Subject: Powered cart for bringing in cut broccoli

Hello,

We are a growers' cooperative, and our pickers carry full crates of broccoli out of the field by hand. We want a battery-driven cart that straddles one crop row, wheels in the furrows, while a worker walks with it. We would take 60 a year.

The furrows are 720 mm apart, centre to centre. Plants between them are up to 450 mm wide and stand 450 mm above the furrow floor. The beds rise 150 mm above that floor.

It should carry three crates abreast with 20 kg in each: one of 400 x 560 mm and two of 336 x 520 mm. The deck should be no higher than 800 mm. We need 2.2 km/h, an 8 degree slope of ordinary field soil, and 2.3 hours of driving at full pull on one charge. Our chargers are for 24 V lithium packs.

Without crates it must go through a gate 1,050 mm wide and into a truck space 1,500 mm long. Two people lift it in, so it should stay under 50 kg empty.

One worker drives it and turns it at the headland. It must stop when the worker lets go, and stay put on the slope. The hand control must survive a 300 N shove. With a flat battery, we must still be able to push it out. It works in rain and splashed mud.

A two-person metal workshop nearby will build it. They can't pay for moulds or press tools. Parts and labour together should stay near 2,500 euros.

Regards,
Harvest manager

---

**What the field fixes**

Plants 450 mm wide leave 270 mm of free width at each furrow, from 225 to 495 mm off the row's middle. Everything low down must stay in that strip.

I estimate 42.4 kg empty, or 48 kg with empty crates. A sum over the pieces comes about 2 kg higher, so I size the drive for 110 kg loaded. With an assumed rolling resistance of 0.12, an 8 degree slope needs 110 x 9.81 x (0.139 + 0.119) = 278 N.

**1. Four fixed wheels, steered by their drives**

Swivelling wheels at one end would turn easily. But a 530 mm wheel turned across the furrow needs 530 mm of width, and there are 270. So all four wheels are fixed, at 720 mm track and 820 mm wheelbase. The furrows guide the cart, and a thumb stick sets each driven wheel's speed and sense.

The wheels are bought 20-inch spoked ones, 530 mm over the tyre. They lift the axles to 265 mm, so a chain sprocket can hang beside the hub and still clear the beds.

**2. Motors above the tyres, chains down to the hubs**

A gearmotor at the axle would save the chain. It is 150 mm long, though, and from the inner leg it would reach to 110 mm from the row's middle, deep in the plants. So each motor lies crosswise above its tyre, and a No. 50 chain drops to the wheel.

This sets the deck height: tyre 530, gap 27, motor box with lid 108, gap 30 and deck 25 make 720 mm.

Driving all four wheels would double the dearest bought parts, so the price aim settles on two. The smaller crates sit toward the driven end. The crates' common centre is then 487 mm from that end, and (1,040 - 487) / 820 = 67 % of their weight rests on the driven axle.

**3. Ratio and chain pull**

Each 24 V, 120 W gearmotor gives 16 N m at 60 rpm, and 29 N m for 5 s. Sprockets of 13 and 35 teeth give 2.69:1.

- Speed: 22.3 rpm x 1.665 m = 2.2 km/h.
- Pull: 2 x 16 x 2.69 x 0.95 / 0.265 = 309 N, against 278. Thirty teeth would give 265 N.
- Ground clearance: the chain's lowest point is 169 mm up. With 45 teeth it would be 144, in the bed.
- Gearbox shaft: 29 N m / 33.17 mm = about 875 N, of the 1,000 N allowed. Eleven teeth would load it with 1,030 N.

The motor plate slides in upright slots. A new chain leaves 12 mm of travel, which takes up 2.2 % of wear.

**4. Wheels held on both sides**

Each wheel runs between an inner and an outer side frame, on a fixed 10 mm axle in slotted plates. At the peak the chain puts 875 x 127 / 149 = 746 N on the outer plate, and the wheel's own load adds some 170 N. Over 42 mm to the bearing that bends the axle to 916 x 42 / 97 = 397 MPa. The nuts' 25 N m add roughly 160 MPa of tension. Mild steel would yield, so the axle is tempered 42CrMo4, which yields at about 900.

The outer legs stand 50 mm nearer the deck's end than the axles. That keeps the 56 mm wide axle plates clear of the legs.

**5. A welded aluminium frame**

The frame is 6063-T6 tube with 2 mm walls, about 11 kg of it. The same tubes in steel would add some 22 kg and break the 50 kg limit.

A full 22 kg crate on the middle of one deck rail gives 216 x 1,190 / 4 / 1,730 = 37 MPa, against about 65 MPa beside a weld. Two of the seven rails are only 20 mm wide. If one carried the whole crate along its 516 mm base, it would see 216 x (1,190 / 4 - 516 / 8) / 1,095 = 46 MPa. The battery adds about 7 to the left one. Knee plates brace the outer legs lengthwise.

Three crates abreast need 1,072 mm, more than the gate. The deck is therefore 940 mm wide, and the crates overhang by 35 mm on the left and 99 on the right, above the neighbouring plants.

Friction alone wouldn't hold the crates. The brakes' 302 N can slow the loaded cart at 302 / 110 = 2.7 m/s², which may shift a wet crate even on the level. Four upright plates welded on the deck therefore stop the crates lengthwise, where each full one pushes with about 60 N. They are 40 mm high, because the crates' lower edges step up by as much as 35 mm at the finger grips. One strap over all three crates hooks into slotted plates under the deck's edges and holds them sideways.

**6. Boxes that come off with their drives**

Each motor, brake and driver board sits in a folded box bolted behind a near leg. The frame stands without those bolts, so a drive comes off with the wheels still in line. A folded hood covers the upper sprocket and leads the chain's pull into the outer leg.

**7. Stopping, standing and pushing**

The worker holds a trigger that alone feeds the board controllers and the brake coils. Letting go cuts the drive and sets the spring brakes. The emergency button does the same and drops the main relay.

Each brake gives 0.3 x 50 x 2.69 = 40 N m at its wheel. Together they hold 302 N, against 150 N on 8 degrees. For pushing, a rubber plug in each box comes out and the knob behind it takes a quarter turn.

**8. Supply and wiring**

A 24 V, 40 Ah pack lifts out upward between two deck rails, once the crate over it is off. At 13 A, 2.3 h takes 30 Ah, which a 30 Ah pack would give only while new. Lithium packs are commonly counted as worn at 80 % of their capacity, and 30 / 0.8 = 37.5 Ah. At the same bulk per Ah the larger pack is 112 mm high instead of 84, so its tray hangs down to 601 mm, still above the tyres. It feeds a 25 A fuse, a cut-off switch, the relay and then both boxes, through M12 plugs outside the boxes. The harness hangs loose under the near end, which is quick to fit.

**Making, at 60 a year**

- Frame tubes: sawn from stock profile and drilled in jigs. Closed tubes get 6 mm vents for weld gas, bath liquid and rain.
- Plates, boxes, lids, hoods and battery tray: laser-cut 5052 sheet, folded where needed, with square bends. The motor boxes have corner reliefs.
- Motor plate: laser-cut, then milled in one set-up, so that bore and O-ring groove agree.
- Wheel sprocket: laser-cut C45, its teeth bevelled on the lathe.
- Hub adapters and axle spacers: turned. Axles: ground bar, threaded.
- Control box: sintered PA12. If a simple mould cost 6,000 euros, it would add 100 euros to each of the first year's boxes.
- Gaskets: cut from closed-cell foam.
- Driver boards: FR4, etched, populated and varnished. Their circuit isn't in the model yet and has to be laid out.
- Bought: wheels, bearings, gearmotors, chains, small sprockets, battery, crate strap, switches, connectors and fasteners.

**Assembly and service**

1. Weld the deck, with its crate stops and strap anchors, and four side frames in jigs, then join them. Add knee plates, axle plates and bolt sleeves, and anodise the frame as one.
2. Fit face plates, caps and the control box, already wired and closed.
3. Build each drive on the bench, close its lid and bolt it behind its leg.
4. Fit the wheels from below, and tighten the axle nuts to 25 N m.
5. Close the chains and set their slack.
6. Fit switch, fuses, relay and harness, then the battery.
7. With the wheels raised, check rotation, brakes and releases.

**Check against the brief**

- Row: met. The feet are 514 mm apart, and the lowest wires hang at about 530 mm, over plants 450 mm wide and high.
- Beds: met by the bare chain on a firm furrow floor, with 169 mm under it; the clearance under its guard is still to be checked. Where the tyres sink more than 19 mm, the chain can touch the bed, and the guard may do so sooner. The sinking has to be measured in the furrows, and wider tyres fitted if it is more than the guard leaves free.
- Payload of 60 kg: met at rest, by the rail stresses above. Bumps are to be tested, but first the rails' shares have to be worked out: beyond 65 / 53 = 1.2 times its weight, a crate on the left narrow rail alone would call for thicker walls. The stops hold the crates lengthwise and the strap holds them sideways, so the worker must hook it on before driving.
- Deck height: met, 720 mm, or 760 over the crate stops, of 800.
- Gate and truck: met, 947 of 1,050 mm wide over the bolt heads and 1,361 of 1,500 mm long from control box to far tyres.
- Mass: 42 to 45 kg by estimate, which leaves 5 kg for the chain guard and the harness ties. Weigh the first cart with both on, to see whether it stays under 50 kg.
- Speed: not shown. The sum gives 2.23 km/h against 2.2, so 2 % of tyre slip would miss it. Whether the gearmotor can turn faster at that pull has to be asked of its maker.
- Running time: enough charge by calculation, 2.3 h for as long as the pack gives 30 of its 40 Ah, or 75 %. An older pack will fall short. How many charges it takes to get there is to be read from the pack maker's ageing figures. Each motor also leaves 24 x 6.3 - 100 = 51 W of heat in its closed box; how warm winding and board get has to be worked out.
- Charging: the socket is for 29.4 V and 5 A. Whether the growers' chargers suit it must be asked.
- Slope: the drive has the pull at 110 kg. If the parts still to be added take all 5 kg, it needs 115 x 9.81 x 0.258 = 291 N of its 309, so the climb is to be tested at the final weight. Above a rolling resistance of 0.135 it needs a stronger gearmotor. Tyre grip on wet soil is to be tested.
- Headland turn: to be tested. The motors can give 201 N m against an estimated 170 of scrub. That 170 asks 236 N of each driven tyre, which carries about 350 N, and soil may not grip so well. The worker would then have to push at the deck's corner. That stays open: the far wheels must drag less or the driven ones carry more, and the growers must say whether a push will do.
- Stopping and standing: the brakes are strong enough by calculation. Tyre grip on wet soil is to be tested.
- Shove of 300 N: straight on, the control box's seats see only 2.9 MPa, where PA12 bears about 45. The bending of its back plate, which hangs partly below the header, and a shove from the side have to be worked out, then tested.
- Pushing with a flat battery: provided for. The effort through the gearboxes is to be tested.
- Rain and splashes: designed for, to be tested. The boxes have drains and won't stand a hose.
- Cost: not costed; parts and labour have to be priced against the 2,500 euros. Two drives, stock tube, bought wheels and no moulds serve it; the 40 Ah pack costs more than a 30 Ah one.

Two needs are still missed. The chain runs open below its hood, which saves parts but leaves a place to catch fingers and mud. Before release, a guard must cover both chain runs and the wheel sprocket. What has to be worked out is its shape round the axle plate, the leg's foot and the lower rail, how the wheel still drops out and mud falls out, and how much of the 19 mm above the bed it takes. The loose harness can snag, so it must be tied up to the frame before release too; the route of each lead, its bend into the relay's plugs and the places of the clips have to be worked out. The model has neither the guard nor the ties yet.

design.py (build123d, millimetres) builds the pieces and their assembly, and ends with product, the parts list, where each made piece names the folder of its shop programs. Part 1 of 3:

FILE: design.py
"""Electric harvest transport cart. It straddles a crop row on four spoked wheels; a gearmotor drives each near wheel by chain."""
from functools import cache
from math import acos, atan2, cos, degrees, hypot, pi, radians, sin, sqrt

from build123d import *


# ---- Frame: one weldment of aluminium tube. x runs across the row, y along it from the near end.
DECK_W, DECK_Z = 940, 720
DECK_L = 1260
TUBE_WALL, TUBE_R = 2, 1
RAIL_W, RAIL_H, NARROW_W = 35, 25, 20
FLUTE_W, FLUTE_D = 9, 0.7
INNER_RAIL_X, NARROW_RAIL_X = 187.5, 298
CROSS_BAR_Y = (230, 500, 760, 1030)
TAPPING_HOLE = 3.3  # for the 4.2 tapping screws
VENT_D, VENT_IN = 6, 15  # under both ends of each closed tube, for weld gas, anodising bath and rain
EDGE_X, RAIL_Z, UNDER_Z = DECK_W / 2, DECK_Z - RAIL_H / 2, DECK_Z - RAIL_H
RAIL_L, CROSS_BAR_L, CROSS_BAR_X = DECK_L - 2 * RAIL_W, INNER_RAIL_X - RAIL_W, INNER_RAIL_X / 2
DECK_RAIL_X = (RAIL_W / 2 - EDGE_X, -INNER_RAIL_X, 0, INNER_RAIL_X, EDGE_X - RAIL_W / 2)  # the centre rail helps to carry the middle crate
M3_CLEAR, M4_CLEAR, M5_CLEAR, M6_CLEAR = 3.4, 4.5, 5.5, 6.6
CLINCH_M4_HOLE, CLINCH_M6_HOLE, STANDOFF_HOLE = 5.4, 8.7, 4.2
SLEEVE_D, SLEEVE_BORE, SLEEVE_HOLE = 10, 6.4, 10.2  # welded into both walls where a bolt goes through a tube
PLASTIC_GRIP, KNOB_GRIP, BEARING_GRIP = 0.08, 0.04, 0.015  # interference of caps and plugs, the knobs and the hub bearings
BOOT_STRETCH = 1.055  # rubber boots hold and seal by being stretched over their parts

# ---- Legs
FRAME_D = 25  # depth of headers, legs and lower rails
HEADER_H, INNER_LEG_W, INNER_LEG_X = 40, 35, 277.5
HEADER_SCREW_X, HEADER_SCREW_Z, LEG_SCREW_Z = (300, 341), 680, (645, 603)
OUTER_LEG_Y, LEG_FOOT_Z = 170, 245
LOWER_RAIL_H, LOWER_RAIL_Z = 35, 302.5
PLATE_T, CORNER_TOP_Z, CORNER_END_X, PLATE_R = 3, 690, 360, 3
KNEE_L, KNEE_TIP = 80, 10
CAP_T, CAP_DEPTH, FOOT_H, FOOT_WALL, SOLE_H = 3, 12, 18, 2, 7
OPENING_X, OUTER_LEG_X, FORK_X = INNER_LEG_X - INNER_LEG_W / 2, EDGE_X - FRAME_D / 2, EDGE_X - FRAME_D
HEADER_L, HEADER_Z, LEG_L = EDGE_X - OPENING_X, UNDER_Z - HEADER_H / 2, UNDER_Z - LEG_FOOT_Z
INNER_LOWER_L, OUTER_LOWER_L = DECK_L - 2 * FRAME_D, DECK_L - 2 * OUTER_LEG_Y - FRAME_D

# ---- Wheels: tyre 37-451 on a six-bolt disc hub
WHEEL_R, WHEEL_X, AXLE_Y = 265, 360, 220
TYRE_W, CASING, BEAD_R, BEAD_W, RIM_R, RIM_INNER_R, RIM_W, TREAD_BLOCKS = 37, 3, 225.5, 22, 231, 213, 26, 96
SPOKES, SPOKE_D, SPOKE_CIRCLE_R, SPOKE_CROSS = 36, 2.7, 25, 3
HUB_IN, HUB_OUT, HUB_FACE, HUB_FLANGE, HUB_PILOT_D = -29, 44, 42, 22, 33  # from the wheel's middle plane
HUB_BOLT_R, HUB_BOLTS = 22, 6  # six-bolt disc mount: M5 on a 44 circle
BEARING_D, BEARING_W, BEARING_RING_D = 26, 8, 15.1  # bearing 6000
AXLE_D, AXLE_L, AXLE_THREAD, SPACER_D, SPACER_BORE = 10, 188, 25, 20, 10.2
AXLE_PITCH, AXLE_CHAMFER, AXLE_PLAY, SPACER_CHAMFER, SPACER_LEAD, SPACER_NOSE = 1.5, 1, 0.04, 0.3, 0.5, 2.5
AXLE_PLATE_T, AXLE_PLATE_W, AXLE_PLATE_TOE, AXLE_PLATE_LAP, AXLE_SLOT = 6, 56, 22, 25, 10.3
FORK_PLAY = 0.4  # lets the wheel in; the axle nuts then draw the legs together
FORK_IN_X, FORK_OUT_X = INNER_LEG_X + FRAME_D / 2 + AXLE_PLATE_T, FORK_X - AXLE_PLATE_T
SPACER_L = FORK_OUT_X - WHEEL_X - HUB_OUT - FORK_PLAY / 2

# ---- Chain drive: roller chain ISO 606 10A (No. 50)
PITCH, ROLLER_D, CHAIN_INSIDE, LINK_T, LINK_H, PIN_D, PIN_L = 15.875, 10.16, 9.53, 2, 14, 5.08, 20.4
CHAIN_X, CHAIN_LINKS, CHAIN_SAG = 420, 68, 5
DRIVE_TEETH, WHEEL_TEETH, SEAT_R = 13, 35, 5.2
DRIVE_TIP_D, DRIVE_TOOTH_W, DRIVE_HUB_D, DRIVE_L, SET_SCREW_AT, SET_SCREW_L = 72, 8.6, 46, 25, 14, 12
TOOTH_BEVEL_W, TOOTH_BEVEL_H, CHAMFER = 1, 4, 0.5
WHEEL_TIP_D, WHEEL_TOOTH_W, WHEEL_BORE, WINDOW_D, WINDOW_R = 182, 8, 30, 40, 54
ADAPTER_D, ADAPTER_BORE, ADAPTER_SPIGOT, ADAPTER_RECESS = 58, 22, 4, 2.5
ADAPTER_L = CHAIN_X - WHEEL_TOOTH_W / 2 - WHEEL_X - HUB_FACE

# ---- Gearmotor: brushless, 24 V 120 W, with a 50:1 planetary gearbox and a spring-applied brake
GEARBOX_D, GEARBOX_L, MOTOR_D, MOTOR_L, BRAKE_D, BRAKE_L = 80, 64, 76, 58, 56, 28
PILOT_D, PILOT_H, SHAFT_D, SHAFT_L, SHAFT_PLAY = 40, 3, 16, 35, 0.02
KEY_W, KEY_L, KEY_SUNK, KEY_AT = 5, 18, 3, 25  # DIN 6885 A 5 x 5 x 18
GEARBOX_BOLT_R, GEARBOX_THREAD = 35, 13  # four M5
GEARBOX_HOLES = [(a * GEARBOX_BOLT_R / sqrt(2), b * GEARBOX_BOLT_R / sqrt(2)) for a, b in ((1, 1), (-1, 1), (-1, -1), (1, -1))]
OUTLET, OUTLET_AT = (12, 16, 14), -GEARBOX_L - MOTOR_L / 2  # where the leads leave the motor
CAM_D, CAM_L, KNOB_STEM_D, KNOB_SUNK, KNOB_L, KNOB_WING = 14, 12, 6, 10, 47, (30, 6, 16)  # the brake's hand release
MOTOR_FACE_X, MOTOR_Y, MOTOR_MID_Z = 400, OUTER_LEG_Y, 611
MOTOR_PLATE_T, MOTOR_PLATE_W, MOTOR_PLATE_H = 6, 180, 76
MOTOR_BOLT_Y, MOTOR_BOLT_UP, TENSION = 78, 17, 14  # a new chain leaves 12 of the slots' travel, for 2.2 % of wear
RING_BORE, RING_CORD, GROOVE_W, GROOVE_DEPTH = 50, 2, 2.8, 1.5  # O-ring 50 x 2, squeezed by a quarter
CSK_M5_D, CSK_M3_D = 11.2, 6.7
MOTOR_BOLTS = [(a * MOTOR_BOLT_Y, b * MOTOR_BOLT_UP) for a in (-1, 1) for b in (-1, 1)]
UNIT_L = GEARBOX_L + MOTOR_L + BRAKE_L

# ---- Motor boxes: 2 mm aluminium sheet
SHEET, BEND_R, CORNER_GAP, RELIEF = 2, 2, 0.5, 6
BOX_IN_X, BOX_Z, BOX_TOP_Z = 193, 557, 665
RIGHT_FACE_X, SKIRT_X, SKIRT_Z = 415, 345, 543
GASKET_T, GASKET_SET, LID_NUT_D = 3, 2, 7.9  # foam, squeezed by a third when the lid meets its nuts
SEALANT_W = 9
BOX_RIM, NOTCH_DEPTH, NOTCH_W = 22, 10, (64, 24)  # the notches let the brake and the shaft pass
LID_SCREW_X, LID_SCREW_Y, LID_SCREW_IN, LID_LIP = 70, 45, 13, 12
BOX_WINDOW_W, DRAIN_D, DRAIN_AT, RELEASE_HOLE = 20, 4, (215, 60), 46
INLET_D, INLET_HOLE, INLET_Z, INLET_Y = 16, 16.3, 610, (225, 255, 285)  # M12 connectors for supply, link and controls
INLET_BACK, INLET_FRONT, ELBOW_OUT, ELBOW_DOWN = 12, 13, 28, 30
HOOD_W, HOOD_Z, HOOD_SCREW_Z = 132, (560, 660), (648, 572)
BOX_Y, BOX_OUT_X = FRAME_D + PLATE_T, MOTOR_FACE_X + MOTOR_PLATE_T + SHEET
BOX_W, BOX_D, BOX_H = BOX_OUT_X - BOX_IN_X, 2 * (MOTOR_Y - BOX_Y), BOX_TOP_Z - SHEET - GASKET_SET - BOX_Z
BOX_X, WALL_H, BEND_OUT = (BOX_IN_X + BOX_OUT_X) / 2, BOX_H - SHEET, BEND_R + SHEET
HOOD_H, HOOD_D = HOOD_Z[1] - HOOD_Z[0], FORK_X - BOX_OUT_X
LID_IN_X, LID_OUT_X, LID_D = BOX_IN_X - 4, FORK_X - 1, BOX_D - 1

# ---- Motor driver board
BOARD_L, BOARD_W, BOARD_T, BOARD_R, BOARD_HOLE = 120, 70, 1.6, 2, 3.2
BOARD_X, BOARD_Y, STANDOFF_H = 320, 253, 10
BOARD_HOLES = [(a * 55, b * 30) for a in (-1, 1) for b in (-1, 1)]
SOCKET_AT = {"J1": (-50, 14), "J2": (22, 28), "J3": (-39, -29), "J4": (-20, -29), "J5": (34, -29)}  # supply, motor, controls, link, sensors and brake

# ---- Battery and its tray, between the first two rails on the left
BATTERY_W, BATTERY_L, BATTERY_H, BATTERY_Y = 115, 300, 112, 550
TRAY_L, TRAY_TOP_Z, TRAY_Z = 540, 718, 601
STRAP_W, STRAP_T, STRAP_SLOT = 25, 1.5, (28, 4)
CUTOFF_AT, CUTOFF_HOLE, PANEL_HOLE = (810, 660), 22.3, 12.2
HOLDERS_AT = ((765, 660), (860, 675), (860, 648))  # main fuse, control fuse, charging socket
HOLDER_D, HOLDER_L, HOLDER_PINS, CUTOFF_D, CUTOFF_L, STUD_L, STUD_PITCH = 11, 36, 5, 40, 32, 8, 20
TWIN_CABLE, BATTERY_RAIL, MOTOR_WIRE, SIGNAL_WIRE = 8, 4, 2.8, 2.2  # over the sheath of 2 x 2 mm2, and the insulation of 3.5, 1.5 and 0.75 mm2
TRAY_W = EDGE_X - RAIL_W - NARROW_RAIL_X - NARROW_W / 2
TRAY_X, TRAY_H = -(EDGE_X - RAIL_W - TRAY_W / 2), TRAY_TOP_Z - TRAY_Z

# ---- Main relay under the near end rail
RELAY_X, RELAY_W, RELAY_H, RELAY_D, RELAY_Y = -36, 58, 46, 30, 32
RELAY_TAB_W, RELAY_SCREW_PITCH, RELAY_SCREW_Y = 24, 12, 13
RELAY_COVER, COVER_BORDER, CASE_SCREW_AT = (50, 8, 33), 3, (23, 40)
RELAY_Z = UNDER_Z - 3 - RELAY_H

# ---- Control box on the near right corner
CONTROL_L, CONTROL_W, CONTROL_H, CONTROL_WALL, CONTROL_R = 95, 75, 52, 3, 3
CONTROL_X, CONTROL_Z, CONTROL_TILT = 398, 671, 50
CONTROL_BOSSES, BOSS_D, INSERT_D = [(a * 41, b * 31) for a in (-1, 1) for b in (-1, 1)], 10, 4
CONTROL_RIM, CORNER_BOSS, CORNER_BOSS_H = 5, 14, 12
CONTROL_GASKET_T, CONTROL_SET, COLLAR_D = 1.5, 1, 7  # foam, squeezed by a third when the collars meet the back plate
CONTROL_SCREW_X, CONTROL_SCREW_Z = (385, 420), 678
GLAND_AT, GLAND_L = (-24, -16), 25  # in the back plate, below the header
GLAND_CORES = ((-2.6, 0, 4), (2.8, 0, 3), (0.6, 3.2, SIGNAL_WIRE), (0.6, -3.2, SIGNAL_WIRE))  # place and size of each cable in its seal
STOP_AT, STICK_AT, GAUGE_AT = (17, 30), (-21, 35), (-12, 13)  # on the end wall that faces up to the worker
STOP_H, STOP_HEAD_H, STICK_H = 36, 10, 20  # a palm presses the stop home 11 above the stick
RUN_AT = (8, 17)  # a trigger under the fingers, on the lower long wall
TERMINALS_AT, TERMINALS_H, TERMINAL_SCREW_PITCH, TERMINAL_EAR = (-14, 17, 30), 12, 40, 3
TERMINAL_BOSSES = [(TERMINALS_AT[0] + way * TERMINAL_SCREW_PITCH / 2, TERMINALS_AT[1], TERMINALS_AT[2] + TERMINALS_H) for way in (-1, 1)]

# ---- Crates
RED_CRATE, PINK_CRATE, CRATE_WALL, CRATE_RIB, CRATE_FOOT = (400, 560, 355), (336, 520, 345), 2.5, 14, 12
RED_AT, PINK_AT = (-305, 680), ((64, 390), (401, 390))
CRATE_STOP_H, CRATE_PLAY, RED_STOP_X, PINK_STOP_X = 40, 4, (-462, -178), (-10, 462)  # higher than the finger grips in the crates' lower edges
CRATE_STRAP_Y, ANCHOR_W, ANCHOR_H, ANCHOR_SLOT, ANCHOR_SLOT_Z = 525, 50, 22, (28, 6), -13  # the slot is measured from the edge rail's underside

SIDES = (-1, 1)
X, Y, Z = Vector(1, 0, 0), Vector(0, 1, 0), Vector(0, 0, 1)
ON = (Align.CENTER, Align.CENTER, Align.MIN)
UNDER = (Align.CENTER, Align.CENTER, Align.MAX)


# ======================================================================== geometry of the drive
def polar(r, angle, about=(0, 0)):
    return about[0] + r * cos(angle), about[1] + r * sin(angle)


def pitch_radius(teeth):
    return PITCH / 2 / sin(pi / teeth)


def root_of(f, low, high):
    """Where the rising function f passes zero."""
    for _ in range(36):
        mid = (low + high) / 2
        low, high = (mid, high) if f(mid) < 0 else (low, mid)
    return low


def chain_pins(rise):
    """Pin centres about the axle, with the motor shaft so far above it, and how far the last pin overruns, as a share of one of the loop's four parts."""
    big, small, top = pitch_radius(WHEEL_TEETH), pitch_radius(DRIVE_TEETH), (MOTOR_Y - AXLE_Y, rise)
    lean, spread = atan2(top[1], top[0]), acos((big - small) / hypot(*top))

    def place(t):
        part, f = int(t) % 4, t % 1
        if part == 0:
            return polar(big, lean + spread + f * 2 * (pi - spread))
        if part == 2:
            return polar(small, lean - spread + f * 2 * spread, top)
        side = lean - spread if part == 1 else lean + spread
        a, b = (polar(big, side), polar(small, side, top))[::1 if part == 1 else -1]
        return polar(CHAIN_SAG * sin(pi * f) ** 2 * (part == 1), side, (a[0] + f * (b[0] - a[0]), a[1] + f * (b[1] - a[1])))

    t, pins = 0, [place(0)]
    for _ in range(CHAIN_LINKS):
        t = root_of(lambda u: hypot(place(u)[0] - pins[-1][0], place(u)[1] - pins[-1][1]) - PITCH, t, t + 0.3)
        pins.append(place(t))
    return pins[:-1], t - 4


MOTOR_RISE = root_of(lambda rise: -chain_pins(rise)[1], 320, 355)  # where the slots are set for the chain's slack
MOTOR_Z, CHAIN_PINS = WHEEL_R + MOTOR_RISE, chain_pins(MOTOR_RISE)[0]


def tooth_gap(teeth, tip_d):
    """One ISO 606 tooth gap on +x, from its root out along the upper flank: root, seat's end, flank's middle, tip, and the flank's radius."""
    seat, half, flank_r = (pitch_radius(teeth), 0), radians(130 - 90 / teeth) / 2, 0.12 * ROLLER_D * (teeth + 2)
    centre = polar(SEAT_R + flank_r, pi - half, seat)
    on_flank = lambda turn: polar(flank_r, turn - half, centre)
    turn = root_of(lambda a: hypot(*on_flank(a)) - tip_d / 2, 0, 0.9)
    return (seat[0] - SEAT_R, 0), on_flank(0), on_flank(turn / 2), on_flank(turn), flank_r


def control_point(x, z):
    """A point of the header's face, in the control box's own axes."""
    return polar(hypot(x - CONTROL_X, z - CONTROL_Z), atan2(z - CONTROL_Z, x - CONTROL_X) - radians(CONTROL_TILT))


# ======================================================================== sketches that several pieces share
def tube_section(w, h):
    with BuildSketch() as section:
        RectangleRounded(w, h, TUBE_R)
        Rectangle(w - 2 * TUBE_WALL, h - 2 * TUBE_WALL, mode=Mode.SUBTRACT)
    return section.sketch


def outline(points, radius=0):
    with BuildSketch() as face:
        with BuildLine():
            Polyline(*points, close=True)
        make_face()
        if radius:
            fillet(face.vertices(), radius)
    return face.sketch


def folded(points, t=SHEET, r=BEND_R):
    """The section of a sheet whose middle follows points through square bends."""
    path = [Vector(p) for p in points]
    left = [Z.cross(b - a).normalized() * t / 2 for a, b in zip(path, path[1:])]
    shifts = [left[0], *(a + b for a, b in zip(left, left[1:])), left[-1]]
    with BuildSketch() as section:
        with BuildLine():
            Polyline(*[p + s for p, s in zip(path, shifts)], *[p - s for p, s in zip(path, shifts)][::-1], close=True)
        make_face()
        for p, s, a, b in zip(path[1:], shifts[1:], left, left[1:]):
            inward = s if a.cross(b).Z > 0 else -s
            fillet(section.vertices().sort_by_distance(p + inward)[0], r)
            fillet(section.vertices().sort_by_distance(p - inward)[0], r + t)
    return section.sketch


def hexagon(flats):
    with BuildSketch() as face:
        RegularPolygon(flats / 2, 6, major_radius=False)
    return face.sketch


def turned(points):
    """A half section (radius, z), to be revolved about z."""
    return Plane.XZ * outline(points)


def sprocket_outline(teeth, tip_d):
    root, seat_end, flank_mid, tip, _ = tooth_gap(teeth, tip_d)
    step = 360 / teeth
    with BuildSketch() as wheel:
        with BuildLine():
            for k in range(teeth):
                spun = lambda p, way=1, n=k: Vector(p[0], way * p[1]).rotate(Axis.Z, n * step)
                ThreePointArc(spun(tip, -1), spun(flank_mid, -1), spun(seat_end, -1))
                ThreePointArc(spun(seat_end, -1), spun(root), spun(seat_end))
                ThreePointArc(spun(seat_end), spun(flank_mid), spun(tip))
                ThreePointArc(spun(tip), spun((tip_d / 2, 0), 1, k + 0.5), spun(tip, -1, k + 1))
        make_face()
    return wheel.sketch


# ======================================================================== tubes: each lies along its own z
def holes_across(axis, places, d):
    """Holes (offset, z, diameter, axis) through both walls of a tube; axis "-y" or "+y" is through that wall only."""
    return [(offset, z, d, axis) for offset, z in places]


def sleeve_holes(axis, places):
    return holes_across(axis, places, SLEEVE_HOLE)


def vents(length, underside="+y"):
    return holes_across(underside, [(0, way * (length / 2 - VENT_IN)) for way in SIDES], VENT_D)


def on_header(xs, z):
    return [(z - HEADER_Z, EDGE_X - x - HEADER_L / 2) for x in xs]


def on_leg(zs):
    return [(0, z - LEG_FOOT_Z - LEG_L / 2) for z in zs]


HEADER_HOLES = sleeve_holes("y", on_header(HEADER_SCREW_X, HEADER_SCREW_Z))
# width, height, length, holes, and how much shorter the mitre leaves the -x side
TUBES = {
    "end_rail": (RAIL_W, RAIL_H, DECK_W, holes_across("-y", [(RELAY_SCREW_Y - RAIL_W / 2, RELAY_X + way * RELAY_SCREW_PITCH / 2) for way in SIDES], TAPPING_HOLE), 0),
    "deck_rail": (RAIL_W, RAIL_H, RAIL_L, vents(RAIL_L), 0),
    "narrow_rail": (NARROW_W, RAIL_H, RAIL_L, vents(RAIL_L), 0),
    "cross_bar": (NARROW_W, RAIL_H, CROSS_BAR_L, holes_across("-y", [(0, 0)], TAPPING_HOLE) + vents(CROSS_BAR_L, "-y"), 0),
    "left_header": (HEADER_H, FRAME_D, HEADER_L, HEADER_HOLES, INNER_LEG_W),
    "control_header": (HEADER_H, FRAME_D, HEADER_L, HEADER_HOLES + sleeve_holes("y", on_header(CONTROL_SCREW_X, CONTROL_SCREW_Z)), INNER_LEG_W),
    "far_header": (HEADER_H, FRAME_D, HEADER_L, [], INNER_LEG_W),
    "near_inner_leg": (INNER_LEG_W, FRAME_D, LEG_L, sleeve_holes("y", on_leg(LEG_SCREW_Z)), HEADER_H),
    "far_inner_leg": (INNER_LEG_W, FRAME_D, LEG_L, [], HEADER_H),
    "near_outer_leg": (FRAME_D, FRAME_D, LEG_L, sleeve_holes("x", on_leg(HOOD_SCREW_Z)), 0),
    "far_outer_leg": (FRAME_D, FRAME_D, LEG_L, [], 0),
    "inner_lower_rail": (FRAME_D, LOWER_RAIL_H, INNER_LOWER_L, vents(INNER_LOWER_L), 0),
    "outer_lower_rail": (FRAME_D, LOWER_RAIL_H, OUTER_LOWER_L, vents(OUTER_LOWER_L), 0),
}


def hole_entry(w, h, hole):
    """Where the drill meets a tube, the way it goes, and how deep."""
    offset, z, _, axis = hole
    way, size = (-1 if axis[0] == "-" else 1), (w if "x" in axis else h)
    depth = size if len(axis) == 1 else TUBE_WALL
    return ((way * w / 2, offset, z), (-way, 0, 0), depth) if "x" in axis else ((offset, way * h / 2, z), (0, -way, 0), depth)


def tube(name, section=None):
    w, h, length, holes, mitre = TUBES[name]
    with BuildPart() as part:
        extrude(section or tube_section(w, h), amount=length / 2, both=True)
        if mitre:
            split(bisect_by=Plane((w / 2, 0, length / 2), z_dir=(-mitre, 0, w)), keep=Keep.BOTTOM)
        for hole in holes:
            start, way, depth = hole_entry(w, h, hole)
            with Locations(Plane(start, z_dir=way)):
                Cylinder(hole[2] / 2, depth, align=ON, mode=Mode.SUBTRACT)
    return part.part


FLUTE = [(-RAIL_W / 2, FLUTE_W / 2), (FLUTE_D - RAIL_W / 2, FLUTE_W / 2 - FLUTE_D), (FLUTE_D - RAIL_W / 2, FLUTE_D - FLUTE_W / 2), (-RAIL_W / 2, -FLUTE_W / 2)]


def make_end_rail():
    return tube("end_rail", tube_section(RAIL_W, RAIL_H) - outline(FLUTE))


def make_deck_rail():
    return tube("deck_rail")


def make_narrow_rail():
    return tube("narrow_rail")


def make_cross_bar():
    return tube("cross_bar")


def make_left_header():
    return tube("left_header")


def make_control_header():
    return tube("control_header")


def make_far_header():
    return tube("far_header")


def make_near_inner_leg():
    return tube("near_inner_leg")


def make_far_inner_leg():
    return tube("far_inner_leg")


def make_near_outer_leg():
    return tube("near_outer_leg")


def make_far_outer_leg():
    return tube("far_outer_leg")


def make_inner_lower_rail():
    return tube("inner_lower_rail")


def make_outer_lower_rail():
    return tube("outer_lower_rail")


# ======================================================================== flat plates
def plate(points, holes, t=PLATE_T):
    with BuildPart() as part:
        extrude(outline(points, PLATE_R), amount=t, dir=Z)
        with Locations(*holes):
            Hole(M6_CLEAR / 2)
    return part.part


def at_corner(points):
    """Points (x, z) of the cart, from the top inner corner of the inner leg."""
    return [(x - OPENING_X, z - UNDER_Z) for x, z in points]


CORNER_HOLES = at_corner([(x, HEADER_SCREW_Z) for x in HEADER_SCREW_X] + [(INNER_LEG_X, z) for z in LEG_SCREW_Z])
FACE_TOP = [(CORNER_END_X, BOX_TOP_Z), (CORNER_END_X, CORNER_TOP_Z), (OPENING_X + 1, CORNER_TOP_Z), (OPENING_X + 1, BOX_TOP_Z), (BOX_IN_X, BOX_TOP_Z), (BOX_IN_X, BOX_Z)]


def make_left_face_plate():
    """Front of the motor box: it keeps leaves off the sprocket."""
    return plate(at_corner([*FACE_TOP, (FORK_X, BOX_Z), (FORK_X, BOX_TOP_Z)]), CORNER_HOLES)


def make_right_face_plate():
    return plate(at_corner([*FACE_TOP, (SKIRT_X, BOX_Z), (SKIRT_X, SKIRT_Z), (RIGHT_FACE_X, SKIRT_Z), (RIGHT_FACE_X, BOX_TOP_Z)]), CORNER_HOLES)


def make_knee_plate():
    """Gusset between an outer leg and the deck; its corner is cut back to clear their weld"""
    with BuildPart() as part:
        extrude(outline([(KNEE_TIP, 0), (KNEE_L, 0), (KNEE_L, KNEE_TIP), (KNEE_TIP, KNEE_L), (0, KNEE_L), (0, KNEE_TIP)], 1), amount=PLATE_T, dir=Z)
    return part.part


def crate_stop(ends):
    with BuildPart() as part:
        with BuildSketch():
            RectangleRounded(ends[1] - ends[0], CRATE_STOP_H, PLATE_R, align=(Align.CENTER, Align.MIN))
        extrude(amount=PLATE_T)
    return part.part


def make_red_stop():
    """Stands on the deck rails and stops the red crate lengthwise."""
    return crate_stop(RED_STOP_X)


def make_pink_stop():
    """The same for both pink crates"""
    return crate_stop(PINK_STOP_X)


def make_strap_anchor():
    """Hangs under an edge rail, for a hook of the crate strap."""
    with BuildPart() as part:
        with BuildSketch():
            RectangleRounded(ANCHOR_W, ANCHOR_H, PLATE_R, align=(Align.CENTER, Align.MAX))
            with Locations((0, ANCHOR_SLOT_Z)):
                SlotCenterToCenter(*ANCHOR_SLOT, mode=Mode.SUBTRACT)
        extrude(amount=PLATE_T)
    return part.part


def make_axle_plate():
    """Dropout: the axle goes up into its slot, and the load keeps it there. One bar of the jig holds all four of an axle line while they are welded."""
    rail = LOWER_RAIL_Z - LOWER_RAIL_H / 2 - WHEEL_R
    half = [(AXLE_PLATE_W / 2, rail + AXLE_PLATE_LAP), (AXLE_PLATE_W / 2, rail), (AXLE_PLATE_W / 3, -AXLE_PLATE_TOE)]
    with BuildPart() as part:
        with BuildSketch():
            add(outline(half + [(-u, v) for u, v in half[::-1]], PLATE_R))
            with Locations((0, -AXLE_PLATE_TOE)):
                SlotCenterToCenter(2 * AXLE_PLATE_TOE - (AXLE_SLOT - AXLE_D), AXLE_SLOT, rotation=90, mode=Mode.SUBTRACT)
                RegularPolygon(AXLE_SLOT / 2 + 2, 4, mode=Mode.SUBTRACT)  # lead-in
        extrude(amount=AXLE_PLATE_T)
    return part.part


def make_motor_plate():
    """Carries the gearbox on its pilot. Wherever it is set, it covers the slots in the box's wall, and its O-ring lies round the window."""
    with BuildPart() as part:
        with BuildSketch():
            RectangleRounded(MOTOR_PLATE_W, MOTOR_PLATE_H, PLATE_R)
            Circle(PILOT_D / 2, mode=Mode.SUBTRACT)
        extrude(amount=MOTOR_PLATE_T)
        with BuildSketch(Plane.XY.offset(MOTOR_PLATE_T)):
            Circle(RING_BORE / 2 + GROOVE_W)
            Circle(RING_BORE / 2, mode=Mode.SUBTRACT)
        extrude(amount=-GROOVE_DEPTH, mode=Mode.SUBTRACT)
        with Locations(*MOTOR_BOLTS):
            Hole(CLINCH_M6_HOLE / 2)
        with Locations(*[(u, v, MOTOR_PLATE_T) for u, v in GEARBOX_HOLES]):
            CounterSinkHole(M5_CLEAR / 2, CSK_M5_D / 2, counter_sink_angle=90)
    return part.part


def make_control_back():
    with BuildPart() as part:
        with BuildSketch():
            RectangleRounded(CONTROL_L, CONTROL_W, CONTROL_R)
            with Locations(*[control_point(x, CONTROL_SCREW_Z) for x in CONTROL_SCREW_X]):
                Circle(CLINCH_M6_HOLE / 2, mode=Mode.SUBTRACT)
            with Locations(GLAND_AT):
                Circle(INLET_HOLE / 2, mode=Mode.SUBTRACT)
        extrude(amount=PLATE_T)
        with Locations(*[Plane((u, v, 0), z_dir=-Z) for u, v in CONTROL_BOSSES]):
            CounterSinkHole(M3_CLEAR / 2, CSK_M3_D / 2, counter_sink_angle=90)
    return part.part


def control_room(wall):
    """The inside of the control box, between its corner bosses."""
    with BuildSketch() as room:
        Rectangle(CONTROL_L - 2 * wall, CONTROL_W - 2 * wall)
        with GridLocations(CONTROL_L, CONTROL_W, 2, 2):
            RectangleRounded(2 * CORNER_BOSS, 2 * CORNER_BOSS, CONTROL_R, mode=Mode.SUBTRACT)
    return room.sketch


def make_control_gasket():
    with BuildPart() as part:
        with BuildSketch():
            RectangleRounded(CONTROL_L, CONTROL_W, CONTROL_R)
            add(control_room(CONTROL_RIM), mode=Mode.SUBTRACT)
            with Locations(*CONTROL_BOSSES):
                Circle(COLLAR_D / 2 + 0.2, mode=Mode.SUBTRACT)
        extrude(amount=CONTROL_GASKET_T)
    return part.part


LID_SCREWS = [(a * u, b * v) for u, v in ((LID_SCREW_X, BOX_D / 2 - LID_SCREW_IN), (BOX_W / 2 - LID_SCREW_IN, LID_SCREW_Y)) for a in SIDES for b in SIDES]


def rim_frame(depth, hole):
    with BuildSketch() as frame:
        RectangleRounded(BOX_W, depth, BEND_OUT)
        RectangleRounded(BOX_W - 2 * BOX_RIM, BOX_D - 2 * BOX_RIM, PLATE_R, mode=Mode.SUBTRACT)
        for way, wide in zip(SIDES, NOTCH_W):
            with Locations((way * (BOX_W / 2 - BOX_RIM), 0)):
                RectangleRounded(2 * NOTCH_DEPTH, wide, PLATE_R, mode=Mode.SUBTRACT)
        with Locations(*LID_SCREWS):
            Circle(hole / 2, mode=Mode.SUBTRACT)
    return frame.sketch


def make_box_rim():
    """Welded on the four walls of a motor box: the gasket's seat"""
    with BuildPart() as part:
        extrude(rim_frame(BOX_D, CLINCH_M4_HOLE), amount=SHEET, dir=Z)
    return part.part


def make_lid_gasket():
    """Self-adhesive; it is stuck on the rim."""
    with BuildPart() as part:
        extrude(rim_frame(LID_D, LID_NUT_D + 0.4), amount=GASKET_T, dir=Z)
    return part.part


# ======================================================================== folded sheet
def box_holes(side):
    """Holes of a motor box by face: (u, v, diameter), with u along +x outward or +y, and v along +y or up from the floor's underside."""
    return {
        "floor": [(BOARD_X - BOX_X + u, BOARD_Y - MOTOR_Y + v, STANDOFF_HOLE) for u, v in BOARD_HOLES] + [(DRAIN_AT[0] - BOX_X, DRAIN_AT[1] - MOTOR_Y, DRAIN_D)],
        "front": [(INNER_LEG_X - BOX_X, z - BOX_Z, CLINCH_M6_HOLE) for z in LEG_SCREW_Z],
        "inner": [(y - MOTOR_Y, INLET_Z - BOX_Z, INLET_HOLE) for y in INLET_Y[:3 if side > 0 else 2]] + [(0, MOTOR_MID_Z - BOX_Z, RELEASE_HOLE)],
    }


BOX_SLOTS = [(0, MOTOR_MID_Z - BOX_Z, BOX_WINDOW_W), *[(u, MOTOR_MID_Z + v - BOX_Z, M6_CLEAR) for u, v in MOTOR_BOLTS]]  # upright, in the outer wall


@cache
def motor_box(side):
    """A tray whose corner seams are closed with sealant. With its drain it is proof against rain and splashes only."""
    m, holes = SHEET / 2, box_holes(side)
    with BuildPart() as part:
        above_relief = outline([(-BOX_D, RELIEF), (BOX_D, RELIEF), (BOX_D, BOX_H), (-BOX_D, BOX_H)])
        for face, across, width in ((Plane.YZ, BOX_D, BOX_W), (Plane.XZ, BOX_W, BOX_D)):
            u = across / 2 - m
            walls = folded([(-u, WALL_H), (-u, m), (u, m), (u, WALL_H)])
            extrude(face * walls, amount=width / 2 - RELIEF, both=True)
            extrude(face * (walls & above_relief), amount=width / 2 - SHEET - CORNER_GAP, both=True)
        faces = {"floor": Plane.XY, "front": Plane.XZ.offset(BOX_D / 2), "inner": Plane.YZ.offset(-BOX_W / 2)}
        for name, face in faces.items():
            with BuildSketch(face):
                for u, v, d in holes[name]:
                    with Locations((u, v)):
                        Circle(d / 2)
            extrude(amount=SHEET, both=True, mode=Mode.SUBTRACT)
        with BuildSketch(Plane.YZ.offset(BOX_W / 2)):
            for u, v, wide in BOX_SLOTS:
                with Locations((u, v)):
                    SlotCenterToCenter(TENSION, wide, rotation=90)
        extrude(amount=-SHEET, mode=Mode.SUBTRACT)
        if side < 0:
            mirror(about=Plane.YZ, mode=Mode.REPLACE)
    return part.part


def make_left_motor_box():
    return motor_box(-1)


def make_right_motor_box():
    return motor_box(1)


def make_corner_seal(hand):
    """The sealant in one corner seam of a motor box, and in the relief at its foot."""
    x, y = BOX_W / 2, BOX_D / 2
    with BuildPart() as part:
        extrude(outline([(hand * (x - SEALANT_W), y), (hand * x, y), (hand * x, y - SEALANT_W)]), amount=WALL_H, dir=Z)
        with Locations((hand * (x - SEALANT_W / 2), y - SEALANT_W / 2)):
            Box(SEALANT_W, SEALANT_W, SEALANT_W, align=ON)
        for face, width in ((Plane.XZ, BOX_W), (Plane.YZ, BOX_D)):
            with BuildSketch(face):
                RectangleRounded(width, 2 * BOX_H, BEND_OUT, align=(Align.CENTER, Align.MIN))
            extrude(amount=BOX_D, both=True, mode=Mode.INTERSECT)
        add(motor_box(1), mode=Mode.SUBTRACT)
    return part.part


def make_box_lid():
    """Its lip drips clear of the inner wall."""
    lip = LID_IN_X - BOX_X + SHEET / 2
    with BuildPart() as part:
        extrude(Plane.XZ * folded([(lip, SHEET - LID_LIP), (lip, SHEET / 2), (LID_OUT_X - BOX_X, SHEET / 2)]), amount=LID_D / 2, both=True)
        with Locations(*LID_SCREWS):
            Hole(M4_CLEAR / 2)
    return part.part


HOOD_FOOT_SLOTS = [(u, MOTOR_MID_Z + v - HOOD_Z[0]) for u, v in MOTOR_BOLTS]
HOOD_LEG_HOLES = [(0, z - HOOD_Z[0]) for z in HOOD_SCREW_Z]


def make_sprocket_hood():
    """Guards the drive sprocket and leads the chain's pull into the outer leg"""
    m = SHEET / 2
    half = [(MOTOR_PLATE_W / 2, m), (HOOD_W / 2 - m, m), (HOOD_W / 2 - m, HOOD_D - m)]
    with BuildPart() as part:
        extrude(Plane.XZ * folded(half + [(-u, v) for u, v in half[::-1]]), amount=HOOD_H, dir=Y)
        with BuildSketch():
            with Locations(*HOOD_FOOT_SLOTS):
                SlotCenterToCenter(TENSION, M6_CLEAR, rotation=90)
        extrude(amount=SHEET, mode=Mode.SUBTRACT)
        with Locations(*HOOD_LEG_HOLES):
            Hole(CLINCH_M6_HOLE / 2)
    return part.part


TRAY_SWITCH_HOLES = [(y - DECK_L / 2, z - TRAY_Z, d) for (y, z), d in [(CUTOFF_AT, CUTOFF_HOLE), *[(at, PANEL_HOLE) for at in HOLDERS_AT]]]
TRAY_SLOTS = [(0, BATTERY_Y - DECK_L / 2 + way * (BATTERY_L + STRAP_T) / 2) for way in SIDES]


def make_battery_tray():
    m = SHEET / 2
    x = TRAY_W / 2 - m
    with BuildPart() as part:
        extrude(Plane.XZ * folded([(-x, TRAY_H), (-x, m), (x, m), (x, TRAY_H)]), amount=TRAY_L / 2, both=True)
        with BuildSketch(Plane.YZ.offset(-x)):
            for u, v, d in TRAY_SWITCH_HOLES:
                with Locations((u, v)):
                    Circle(d / 2)
        extrude(amount=SHEET, both=True, mode=Mode.SUBTRACT)
        with BuildSketch():
            with Locations(*TRAY_SLOTS):
                SlotCenterToCenter(*STRAP_SLOT)
        extrude(amount=SHEET, mode=Mode.SUBTRACT)
    return part.part


# ======================================================================== turned pieces
def make_axle():
    """Ground bar, hardened and tempered as sold, M10 at each end; the bearings' inner rings slide on and are clamped by the nuts, at 25 N m."""
    with BuildPart() as part:
        Cylinder((AXLE_D - AXLE_PLAY) / 2, AXLE_L, align=ON)
        chamfer(part.edges().filter_by(GeomType.CIRCLE), AXLE_CHAMFER)
    return part.part


def make_axle_spacer():
    """Its tapered nose touches the bearing's inner ring only; its broad end spreads the nut's force over the soft axle plate."""
    with BuildPart() as part:
        Cylinder(SPACER_D / 2, SPACER_L, align=ON)
        chamfer(part.edges().sort_by(Axis.Z)[0], SPACER_NOSE)
        chamfer(part.edges().sort_by(Axis.Z)[-1], SPACER_LEAD)
        Hole(SPACER_BORE / 2)
        chamfer(part.edges().filter_by(GeomType.CIRCLE).sort_by(SortBy.RADIUS)[:2], SPACER_CHAMFER)
    return part.part


ADAPTER_SPIGOT_D, ADAPTER_RECESS_D = WHEEL_BORE - 0.3, HUB_PILOT_D + 0.1


def make_hub_adapter():
    """Centres on the hub's pilot, and centres the sprocket on its own spigot."""
    r, top, c = ADAPTER_D / 2, ADAPTER_L + ADAPTER_SPIGOT, CHAMFER
    spigot, recess, bore = ADAPTER_SPIGOT_D / 2, ADAPTER_RECESS_D / 2, ADAPTER_BORE / 2
    with BuildPart() as part:
        revolve(turned([(recess + c, 0), (r - c, 0), (r, c), (r, ADAPTER_L - c), (r - c, ADAPTER_L), (spigot, ADAPTER_L), (spigot, top - c), (spigot - c, top),
                        (bore, top), (bore, ADAPTER_RECESS), (recess, ADAPTER_RECESS), (recess, c)]))
        with PolarLocations(HUB_BOLT_R, HUB_BOLTS):
            Hole(M5_CLEAR / 2)
    return part.part


def bevelled_rim(tip_d, width):
    """The section of a sprocket's rim, whose teeth are thinned toward their tips to lead the chain on."""
    tip = tip_d / 2
    return [(tip - TOOTH_BEVEL_H, 0), (tip, TOOTH_BEVEL_W), (tip, width - TOOTH_BEVEL_W), (tip - TOOTH_BEVEL_H, width)]


def wheel_sprocket_blank():
    with BuildSketch() as blank:
        add(sprocket_outline(WHEEL_TEETH, WHEEL_TIP_D))
        Circle(WHEEL_BORE / 2, mode=Mode.SUBTRACT)
        with PolarLocations(WINDOW_R, HUB_BOLTS, start_angle=180 / HUB_BOLTS):
            Circle(WINDOW_D / 2, mode=Mode.SUBTRACT)
    return blank.sketch


def make_wheel_sprocket():
    with BuildPart() as part:
        extrude(wheel_sprocket_blank(), amount=WHEEL_TOOTH_W, dir=Z)
        rim = bevelled_rim(WHEEL_TIP_D, WHEEL_TOOTH_W)
        for start, end in (rim[:2], rim[:1:-1]):
            beyond = (2 * end[0] - start[0], 2 * end[1] - start[1])
            revolve(turned([start, beyond, (beyond[0], start[1])]), mode=Mode.SUBTRACT)
        with PolarLocations(HUB_BOLT_R, HUB_BOLTS):
            Hole(M5_CLEAR / 2)
    return part.part


# ======================================================================== control box and board
def end_wall(v, z):
    return Plane((CONTROL_L / 2, v, z), x_dir=Y, z_dir=X)


def long_wall(u, z):
    return Plane((u, -CONTROL_W / 2, z), x_dir=X, z_dir=-Y)


def make_control_box():
    """A cup, open toward the header; its wide rim presses the gasket."""
    with BuildPart() as part:
        with BuildSketch():
            RectangleRounded(CONTROL_L, CONTROL_W, CONTROL_R)
        extrude(amount=CONTROL_H)
        fillet(part.edges().group_by(Axis.Z)[-1], 2)
        extrude(control_room(CONTROL_RIM), amount=CONTROL_WALL, mode=Mode.SUBTRACT)
        extrude(Pos(0, 0, CONTROL_WALL) * control_room(CONTROL_WALL), amount=CORNER_BOSS_H, mode=Mode.SUBTRACT)
        with Locations((0, 0, CORNER_BOSS_H)):
            Box(CONTROL_L - 2 * CONTROL_WALL, CONTROL_W - 2 * CONTROL_WALL, CONTROL_H - CONTROL_WALL - CORNER_BOSS_H, align=ON, mode=Mode.SUBTRACT)
        with Locations(*[(u, v, -CONTROL_SET) for u, v in CONTROL_BOSSES]):
            Cylinder(COLLAR_D / 2, CONTROL_SET, align=ON)
            Cylinder(INSERT_D / 2, 9, align=ON, mode=Mode.SUBTRACT)
        with Locations(*TERMINAL_BOSSES):
            Cylinder(BOSS_D / 2, CONTROL_H - CONTROL_WALL - TERMINAL_BOSSES[0][2], align=ON)
            Cylinder(INSERT_D / 2, 7, align=ON, mode=Mode.SUBTRACT)
        for wall, d in ((end_wall(*STOP_AT), CUTOFF_HOLE), (end_wall(*STICK_AT), INLET_HOLE), (end_wall(*GAUGE_AT), PANEL_HOLE), (long_wall(*RUN_AT), INLET_HOLE)):
            with Locations(wall):
                Hole(d / 2, CONTROL_WALL)
    return part.part


def make_driver_board():
    with BuildPart() as part:
        with BuildSketch():
            RectangleRounded(BOARD_L, BOARD_W, BOARD_R)
            with Locations(*BOARD_HOLES):
                Circle(BOARD_HOLE / 2, mode=Mode.SUBTRACT)
        extrude(amount=BOARD_T)
    return part.part


# ======================================================================== bought: wheel, chain and gearmotor
def stack(*steps, bore=0):
    """Round steps (diameter, from z, to z) on one axis."""
    with BuildPart() as part:
        for d, low, high in steps:
            with Locations((0, 0, low)):
                Cylinder(d / 2, high - low, align=ON)
        if bore:
            Hole(bore / 2)
    return part.part


def make_wheel():
    """Hub, spokes and rim, laced three-cross; z points outward."""
    rim = [(RIM_INNER_R, 5), (RIM_R - 9, RIM_W / 2), (RIM_R, RIM_W / 2), (RIM_R, BEAD_W / 2), (BEAD_R, BEAD_W / 2), (BEAD_R, 7), (BEAD_R - 5, 4)]
    seat, flange = (BEARING_D - BEARING_GRIP) / 2, SPOKE_CIRCLE_R + 5
    with BuildPart() as part:
        revolve(turned(rim + [(r, -z) for r, z in rim[::-1]]))
        revolve(turned([(seat, HUB_IN), (17, HUB_IN), (17, -HUB_FLANGE - 3.5), (flange, -HUB_FLANGE - 3.5), (flange, 3.5 - HUB_FLANGE), (17, 3.5 - HUB_FLANGE), (14, -10), (14, 10),
                        (17, HUB_FLANGE - 3.5), (flange, HUB_FLANGE - 3.5), (flange, HUB_FLANGE + 3.5), (17, HUB_FLANGE + 3.5), (17, HUB_FACE - 10), (27, HUB_FACE - 10), (27, HUB_FACE),
                        (HUB_PILOT_D / 2, HUB_FACE), (HUB_PILOT_D / 2, HUB_OUT), (seat, HUB_OUT), (seat, HUB_OUT - BEARING_W), (11, HUB_OUT - BEARING_W), (11, HUB_IN + BEARING_W), (seat, HUB_IN + BEARING_W)]))
        with Locations((0, 0, HUB_FACE)), PolarLocations(HUB_BOLT_R, HUB_BOLTS):
            Cylinder(2.5, 10, align=UNDER, mode=Mode.SUBTRACT)
        with Locations(Plane((RIM_INNER_R - 2, 0, 0), z_dir=X)):
            Cylinder(4.25, 15, align=ON, mode=Mode.SUBTRACT)  # valve hole
        spokes = []
        for k in range(SPOKES):
            side, lead, angle = SIDES[k % 2], SIDES[k // 2 % 2], 2 * pi * (k + 0.5) / SPOKES
            head = Vector(*polar(SPOKE_CIRCLE_R, angle + lead * SPOKE_CROSS * 4 * pi / SPOKES), side * HUB_FLANGE + lead * 1.6)
            nipple = Vector(*polar(RIM_INNER_R + 3, angle), lead * 1.6)
            spokes.append(Solid.make_cylinder(SPOKE_D / 2, (nipple - head).length, Plane(head, z_dir=nipple - head)))
            spokes.append(Solid.make_cylinder(2.1, 14, Plane(nipple, z_dir=head - nipple)))
        add(spokes)
    return part.part


TYRE_MID_R = WHEEL_R - TYRE_W / 2


def make_tyre():
    with BuildPart() as part:
        with BuildSketch(Plane.XZ):
            for r, w, mode in ((TYRE_W / 2, BEAD_W, Mode.ADD), (TYRE_W / 2 - CASING, BEAD_W - 2 * CASING, Mode.SUBTRACT)):
                with Locations((TYRE_MID_R, 0)):
                    Circle(r, mode=mode)
                with Locations(((TYRE_MID_R + BEAD_R) / 2, 0)):
                    Rectangle(TYRE_MID_R - BEAD_R, w, mode=mode)
            with Locations((WHEEL_R, -4), (WHEEL_R, 4)):
                Rectangle(3.6, 1.6, mode=Mode.SUBTRACT)
        revolve()
        for way in SIDES:
            with PolarLocations(TYRE_MID_R, TREAD_BLOCKS, start_angle=(2 + way) * 90 / TREAD_BLOCKS):
                with Locations(Rot(0, -way * 40, 0) * Pos(TYRE_W / 2 + 0.2, 0, 0)):
                    Box(4, 5, 17, mode=Mode.SUBTRACT)
    return part.part


def make_inner_tube():
    r = TYRE_W / 2 - CASING
    with BuildPart() as part:
        Torus(TYRE_MID_R, r)
        with Locations(Plane((RIM_INNER_R - 20, 0, 0), z_dir=X)):
            Cylinder(4, TYRE_MID_R - RIM_INNER_R + 10, align=ON)  # valve
            Cylinder(1.5, TYRE_MID_R - RIM_INNER_R + 12, align=ON, mode=Mode.SUBTRACT)
        Torus(TYRE_MID_R, r - 1.2, mode=Mode.SUBTRACT)
    return part.part


def make_chain():
    """About the axle: x along the cart, y up."""
    links = [(Vector(a), Vector(b)) for a, b in zip(CHAIN_PINS, CHAIN_PINS[1:] + CHAIN_PINS[:1])]
    places = [Location((a + b) / 2, degrees(atan2((b - a).Y, (b - a).X))) for a, b in links]
    with BuildPart() as part:
        with Locations(*CHAIN_PINS):
            Cylinder(ROLLER_D / 2, CHAIN_INSIDE)
        for outer in (0, 1):
            for way in SIDES:
                with BuildSketch(Plane.XY.offset(way * (CHAIN_INSIDE / 2 + outer * LINK_T))):
                    with Locations(*places[outer::2]):
                        SlotCenterToCenter(PITCH, LINK_H - 2 * outer)
                extrude(amount=way * LINK_T)
        with Locations(*CHAIN_PINS):
            Cylinder(PIN_D / 2, PIN_L)
    return part.part


KEY_TOP = SHAFT_D / 2 - KEY_SUNK + KEY_W


def make_drive_sprocket():
    """A stock sprocket with finished bore and keyway; one of its two set screws bears on the key."""
    hub, bore, c = DRIVE_HUB_D / 2, SHAFT_D / 2, CHAMFER
    with BuildPart() as part:
        revolve(turned([(bore + c, 0), *bevelled_rim(DRIVE_TIP_D, DRIVE_TOOTH_W), (hub, DRIVE_TOOTH_W), (hub, DRIVE_L - c), (hub - c, DRIVE_L),
                        (bore + c, DRIVE_L), (bore, DRIVE_L - c), (bore, c)]))
        extrude(sprocket_outline(DRIVE_TEETH, DRIVE_TIP_D + 1), amount=DRIVE_L, dir=Z, mode=Mode.INTERSECT)
        Box(KEY_TOP + 0.3, KEY_W + SHAFT_PLAY, DRIVE_L, align=(Align.MIN, Align.CENTER, Align.MIN), mode=Mode.SUBTRACT)
        with Locations(*[Plane((0, 0, SET_SCREW_AT), z_dir=way) for way in (X, Y)]):
            Cylinder(3, hub + 1, align=ON, mode=Mode.SUBTRACT)
    return part.part


def make_gearmotor():
    """Gearbox, motor and brake; the mounting face is z = 0."""
    with BuildPart() as part:
        add(stack((PILOT_D - SHAFT_PLAY, 0, PILOT_H), (GEARBOX_D, -GEARBOX_L, 0), (MOTOR_D, -GEARBOX_L - MOTOR_L, -GEARBOX_L), (BRAKE_D, -UNIT_L, BRAKE_L - UNIT_L)))
        chamfer(part.edges().sort_by(Axis.Z)[-1], 1)
        with Locations((MOTOR_D / 2, 0, OUTLET_AT)):
            Box(*OUTLET)
        with Locations(*GEARBOX_HOLES):
            Hole(2.5, GEARBOX_THREAD)
        Hole(SHAFT_D / 2 + SHAFT_PLAY, 20)
        with Locations((0, 0, -UNIT_L)):
            Hole(CAM_D / 2 + SHAFT_PLAY, CAM_L)
    return part.part


def make_shaft_key():
    with BuildPart() as part:
        with BuildSketch(Plane.YZ.offset(KEY_TOP)):
            with Locations((0, KEY_AT)):
                SlotOverall(KEY_L, KEY_W, rotation=90)
        extrude(amount=-KEY_W)
    return part.part


def make_gearmotor_shaft():
    with BuildPart() as part:
        with Locations((0, 0, SHAFT_L)):
            Cylinder((SHAFT_D - SHAFT_PLAY) / 2, SHAFT_L + 19.9, align=UNDER)
        chamfer(part.edges().sort_by(Axis.Z)[-1], CHAMFER)
        add(make_shaft_key(), mode=Mode.SUBTRACT)
    return part.part


def make_release_cam():
    """A quarter turn lifts the brake's armature and opens its coil's switch; a detent keeps it at either end."""
    with BuildPart() as part:
        Cylinder(CAM_D / 2, CAM_L - 0.1, align=UNDER)
        Hole(KNOB_STEM_D / 2, KNOB_SUNK)
        with Locations((KNOB_STEM_D / 2, 0)):
            Box(2, KNOB_STEM_D, KNOB_SUNK, align=UNDER)
    return part.part


def make_release_knob():
    with BuildPart() as part:
        add(stack((KNOB_STEM_D + KNOB_GRIP, -KNOB_SUNK, 0), (CAM_D - 2, 0, KNOB_L - 2)))
        with Locations((KNOB_STEM_D / 2, 0)):
            Box(2, KNOB_STEM_D, KNOB_SUNK, align=UNDER, mode=Mode.SUBTRACT)  # flat
        with BuildSketch(Plane.XY.offset(KNOB_L)):
            SlotOverall(*KNOB_WING[:2])
        extrude(amount=-KNOB_WING[2])
    return part.part


def make_plate_ring():
    with BuildPart() as part:
        Torus((RING_BORE + RING_CORD) / 2, RING_CORD / 2)
    return part.part


# ======================================================================== bought: fasteners and fittings
def shank(d, length, top=0):
    return [(d / 2, top), (d / 2, 0.5 - length), (d / 2 - 0.5, -length), (0, -length)]


@cache
def make_button_screw(d, length):
    head, high, key = {3: (5.7, 1.65, 2), 4: (7.6, 2.2, 2.5), 6: (10.5, 3.3, 4)}[d]
    with BuildPart() as part:
        with BuildSketch(Plane.XZ):
            with BuildLine():
                Polyline((head / 2, 0.15 * high), (head / 2, 0), *shank(d, length), (0, high), (0.62 * key, high))
                RadiusArc((0.62 * key, high), (head / 2, 0.15 * high), 0.55 * head)
            make_face()
        revolve()
        extrude(Pos(0, 0, high) * hexagon(key), amount=-0.6 * high, mode=Mode.SUBTRACT)
    return part.part

def socket_screw(profile, top, key, depth):
    with BuildPart() as part:
        revolve(turned([(0, top), *profile]))
        extrude(Pos(0, 0, top) * hexagon(key), amount=-depth, mode=Mode.SUBTRACT)
    return part.part


def make_cap_screw(d, length):
    return socket_screw([(0.85 * d - 0.4, d), (0.85 * d, d - 0.4), (0.85 * d, 0), *shank(d, length)], d, 0.8 * d, 0.55 * d)


def make_countersunk_screw(d, length, head, key):
    return socket_screw([(head / 2, 0), *shank(d, length, (d - head) / 2)], 0, key, 0.4 * d)


def make_set_screw(d, length):
    return socket_screw(shank(d, length), 0, d / 2, 0.4 * length)


def make_tapping_screw():
    with BuildPart() as part:
        revolve(turned([(0, 3.4), (2.6, 3.4), (4, 2), (4, 0), (2.1, 0), (2.1, -6.1), (0.4, -9.5), (0, -9.5)]))
        with Locations((0, 0, 3.4)), PolarLocations(0, 2, angular_range=180):
            Box(4.4, 1, 2, align=UNDER, mode=Mode.SUBTRACT)
    return part.part


def make_nut(d, flats, high):
    with BuildPart() as part:
        extrude(hexagon(flats), amount=high)
        Hole(d / 2)
    return part.part


def make_flange_nut(d, flats, flange, high):
    with BuildPart() as part:
        revolve(turned([(0, 0), (flange / 2, 0), (flange / 2, 0.12 * high), (flats / 2 - 0.3, 0.25 * high), (flats / 2 - 0.3, high - 0.6), (flats / 2 - 0.9, high), (0, high)]))
        extrude(hexagon(flats), amount=0.75 * high)
        Hole(d / 2)
    return part.part


def make_flange_bolt(d, length):
    with BuildPart() as part:
        revolve(turned([(0, 1.8), (5, 1.8), (7.1, 1.1), (7.1, 0), *shank(d, length)]))
        extrude(hexagon(10), amount=6.6)
    return part.part


def make_blind_nut():
    with BuildPart() as part:
        add(stack((CLINCH_M6_HOLE, -0.9, 0), (11, 0, 10.5)))
        Hole(3, 9)
    return part.part


def make_gland():
    """Its seal has a hole for each cable, and grips them all."""
    with BuildPart() as part:
        revolve(turned([(0, -8), (INLET_D / 2, -8), (INLET_D / 2, 5.5), (10.5, 5.5), (10.5, GLAND_L - 6), (7.5, GLAND_L), (0, GLAND_L)]))
        extrude(hexagon(19), amount=3.5)
        for u, v, d in GLAND_CORES:
            with Locations((u, v)):
                Hole(d / 2)
    return part.part


def make_release_plug():
    """A blind grommet with a tab to pull it by."""
    with BuildPart() as part:
        add(stack((RELEASE_HOLE + 3, -SHEET - 1.5, -SHEET), (RELEASE_HOLE, -SHEET, 0), (RELEASE_HOLE + 8, 0, 2)))
        with Locations((0, 0, -SHEET - 1.5)):
            Cylinder(RELEASE_HOLE / 2 - 2, SHEET + 1.5, align=ON, mode=Mode.SUBTRACT)
        with Locations((0, 0, 2)):
            Box(20, 3, 10, align=ON)
    return part.part


def make_boot(d, room, cables):
    """Goes over the back of a panel part, which ends at z = 0, and over its terminals; each cable (u, v, diameter) leaves by a tight hole."""
    with BuildPart() as part:
        add(stack((d + 4, -12, room + 2)))
        with Locations((0, 0, room)):
            Cylinder(d / BOOT_STRETCH / 2, room + 12, align=UNDER, mode=Mode.SUBTRACT)
        for u, v, size in cables:
            with Locations((u, v)):
                Hole(size / 2)
    return part.part


def make_tube_plug(w, h):
    with BuildPart() as part:
        with BuildSketch():
            RectangleRounded(w, h, TUBE_R)
        extrude(amount=CAP_T)
        chamfer(part.edges().group_by(Axis.Z)[-1], 0.8)
        Box(w - 2 * TUBE_WALL + PLASTIC_GRIP, h - 2 * TUBE_WALL + PLASTIC_GRIP, CAP_DEPTH, align=UNDER)
        Box(w - 4 * TUBE_WALL, h - 4 * TUBE_WALL, CAP_DEPTH, align=UNDER, mode=Mode.SUBTRACT)
    return part.part


def make_foot_cap(w, h):
    with BuildPart() as part:
        with BuildSketch(Plane.XY.offset(-CAP_T)):
            RectangleRounded(w + 2 * FOOT_WALL, h + 2 * FOOT_WALL, TUBE_R + FOOT_WALL)
        extrude(amount=FOOT_H)
        with BuildSketch(Plane.XY.offset(-CAP_T)):
            RectangleRounded(w + 3 * FOOT_WALL, h + 3 * FOOT_WALL, TUBE_R + 1.5 * FOOT_WALL)
        extrude(amount=SOLE_H)
        chamfer(part.edges().group_by(Axis.Z)[0], 1)
        with BuildSketch():
            RectangleRounded(w - PLASTIC_GRIP, h - PLASTIC_GRIP, TUBE_R)
        extrude(amount=FOOT_H, mode=Mode.SUBTRACT)
    return part.part


def make_cable_clip():
    """Its screw is on the origin, and the loop hangs under the tube."""
    with BuildPart() as part:
        with BuildSketch(Plane.XZ):
            with Locations((-12, -6)):
                Circle(6)
            with Locations((-3, -1.2)):
                Rectangle(18, 2.4)
            with Locations((-12, -6)):
                Circle(4.8, mode=Mode.SUBTRACT)
        extrude(amount=5, both=True)
        Hole(M4_CLEAR / 2)
    return part.part


# ======================================================================== bought: electrics
def blocks(*boxes, less=()):
    """Blocks (width, depth, height, x, y, z of the underside), less their pockets."""
    with BuildPart() as part:
        for group, mode in ((boxes, Mode.ADD), (less, Mode.SUBTRACT)):
            for w, d, h, x, y, z in group:
                with Locations((x, y, z)):
                    Box(w, d, h, align=ON, mode=mode)
    return part.part
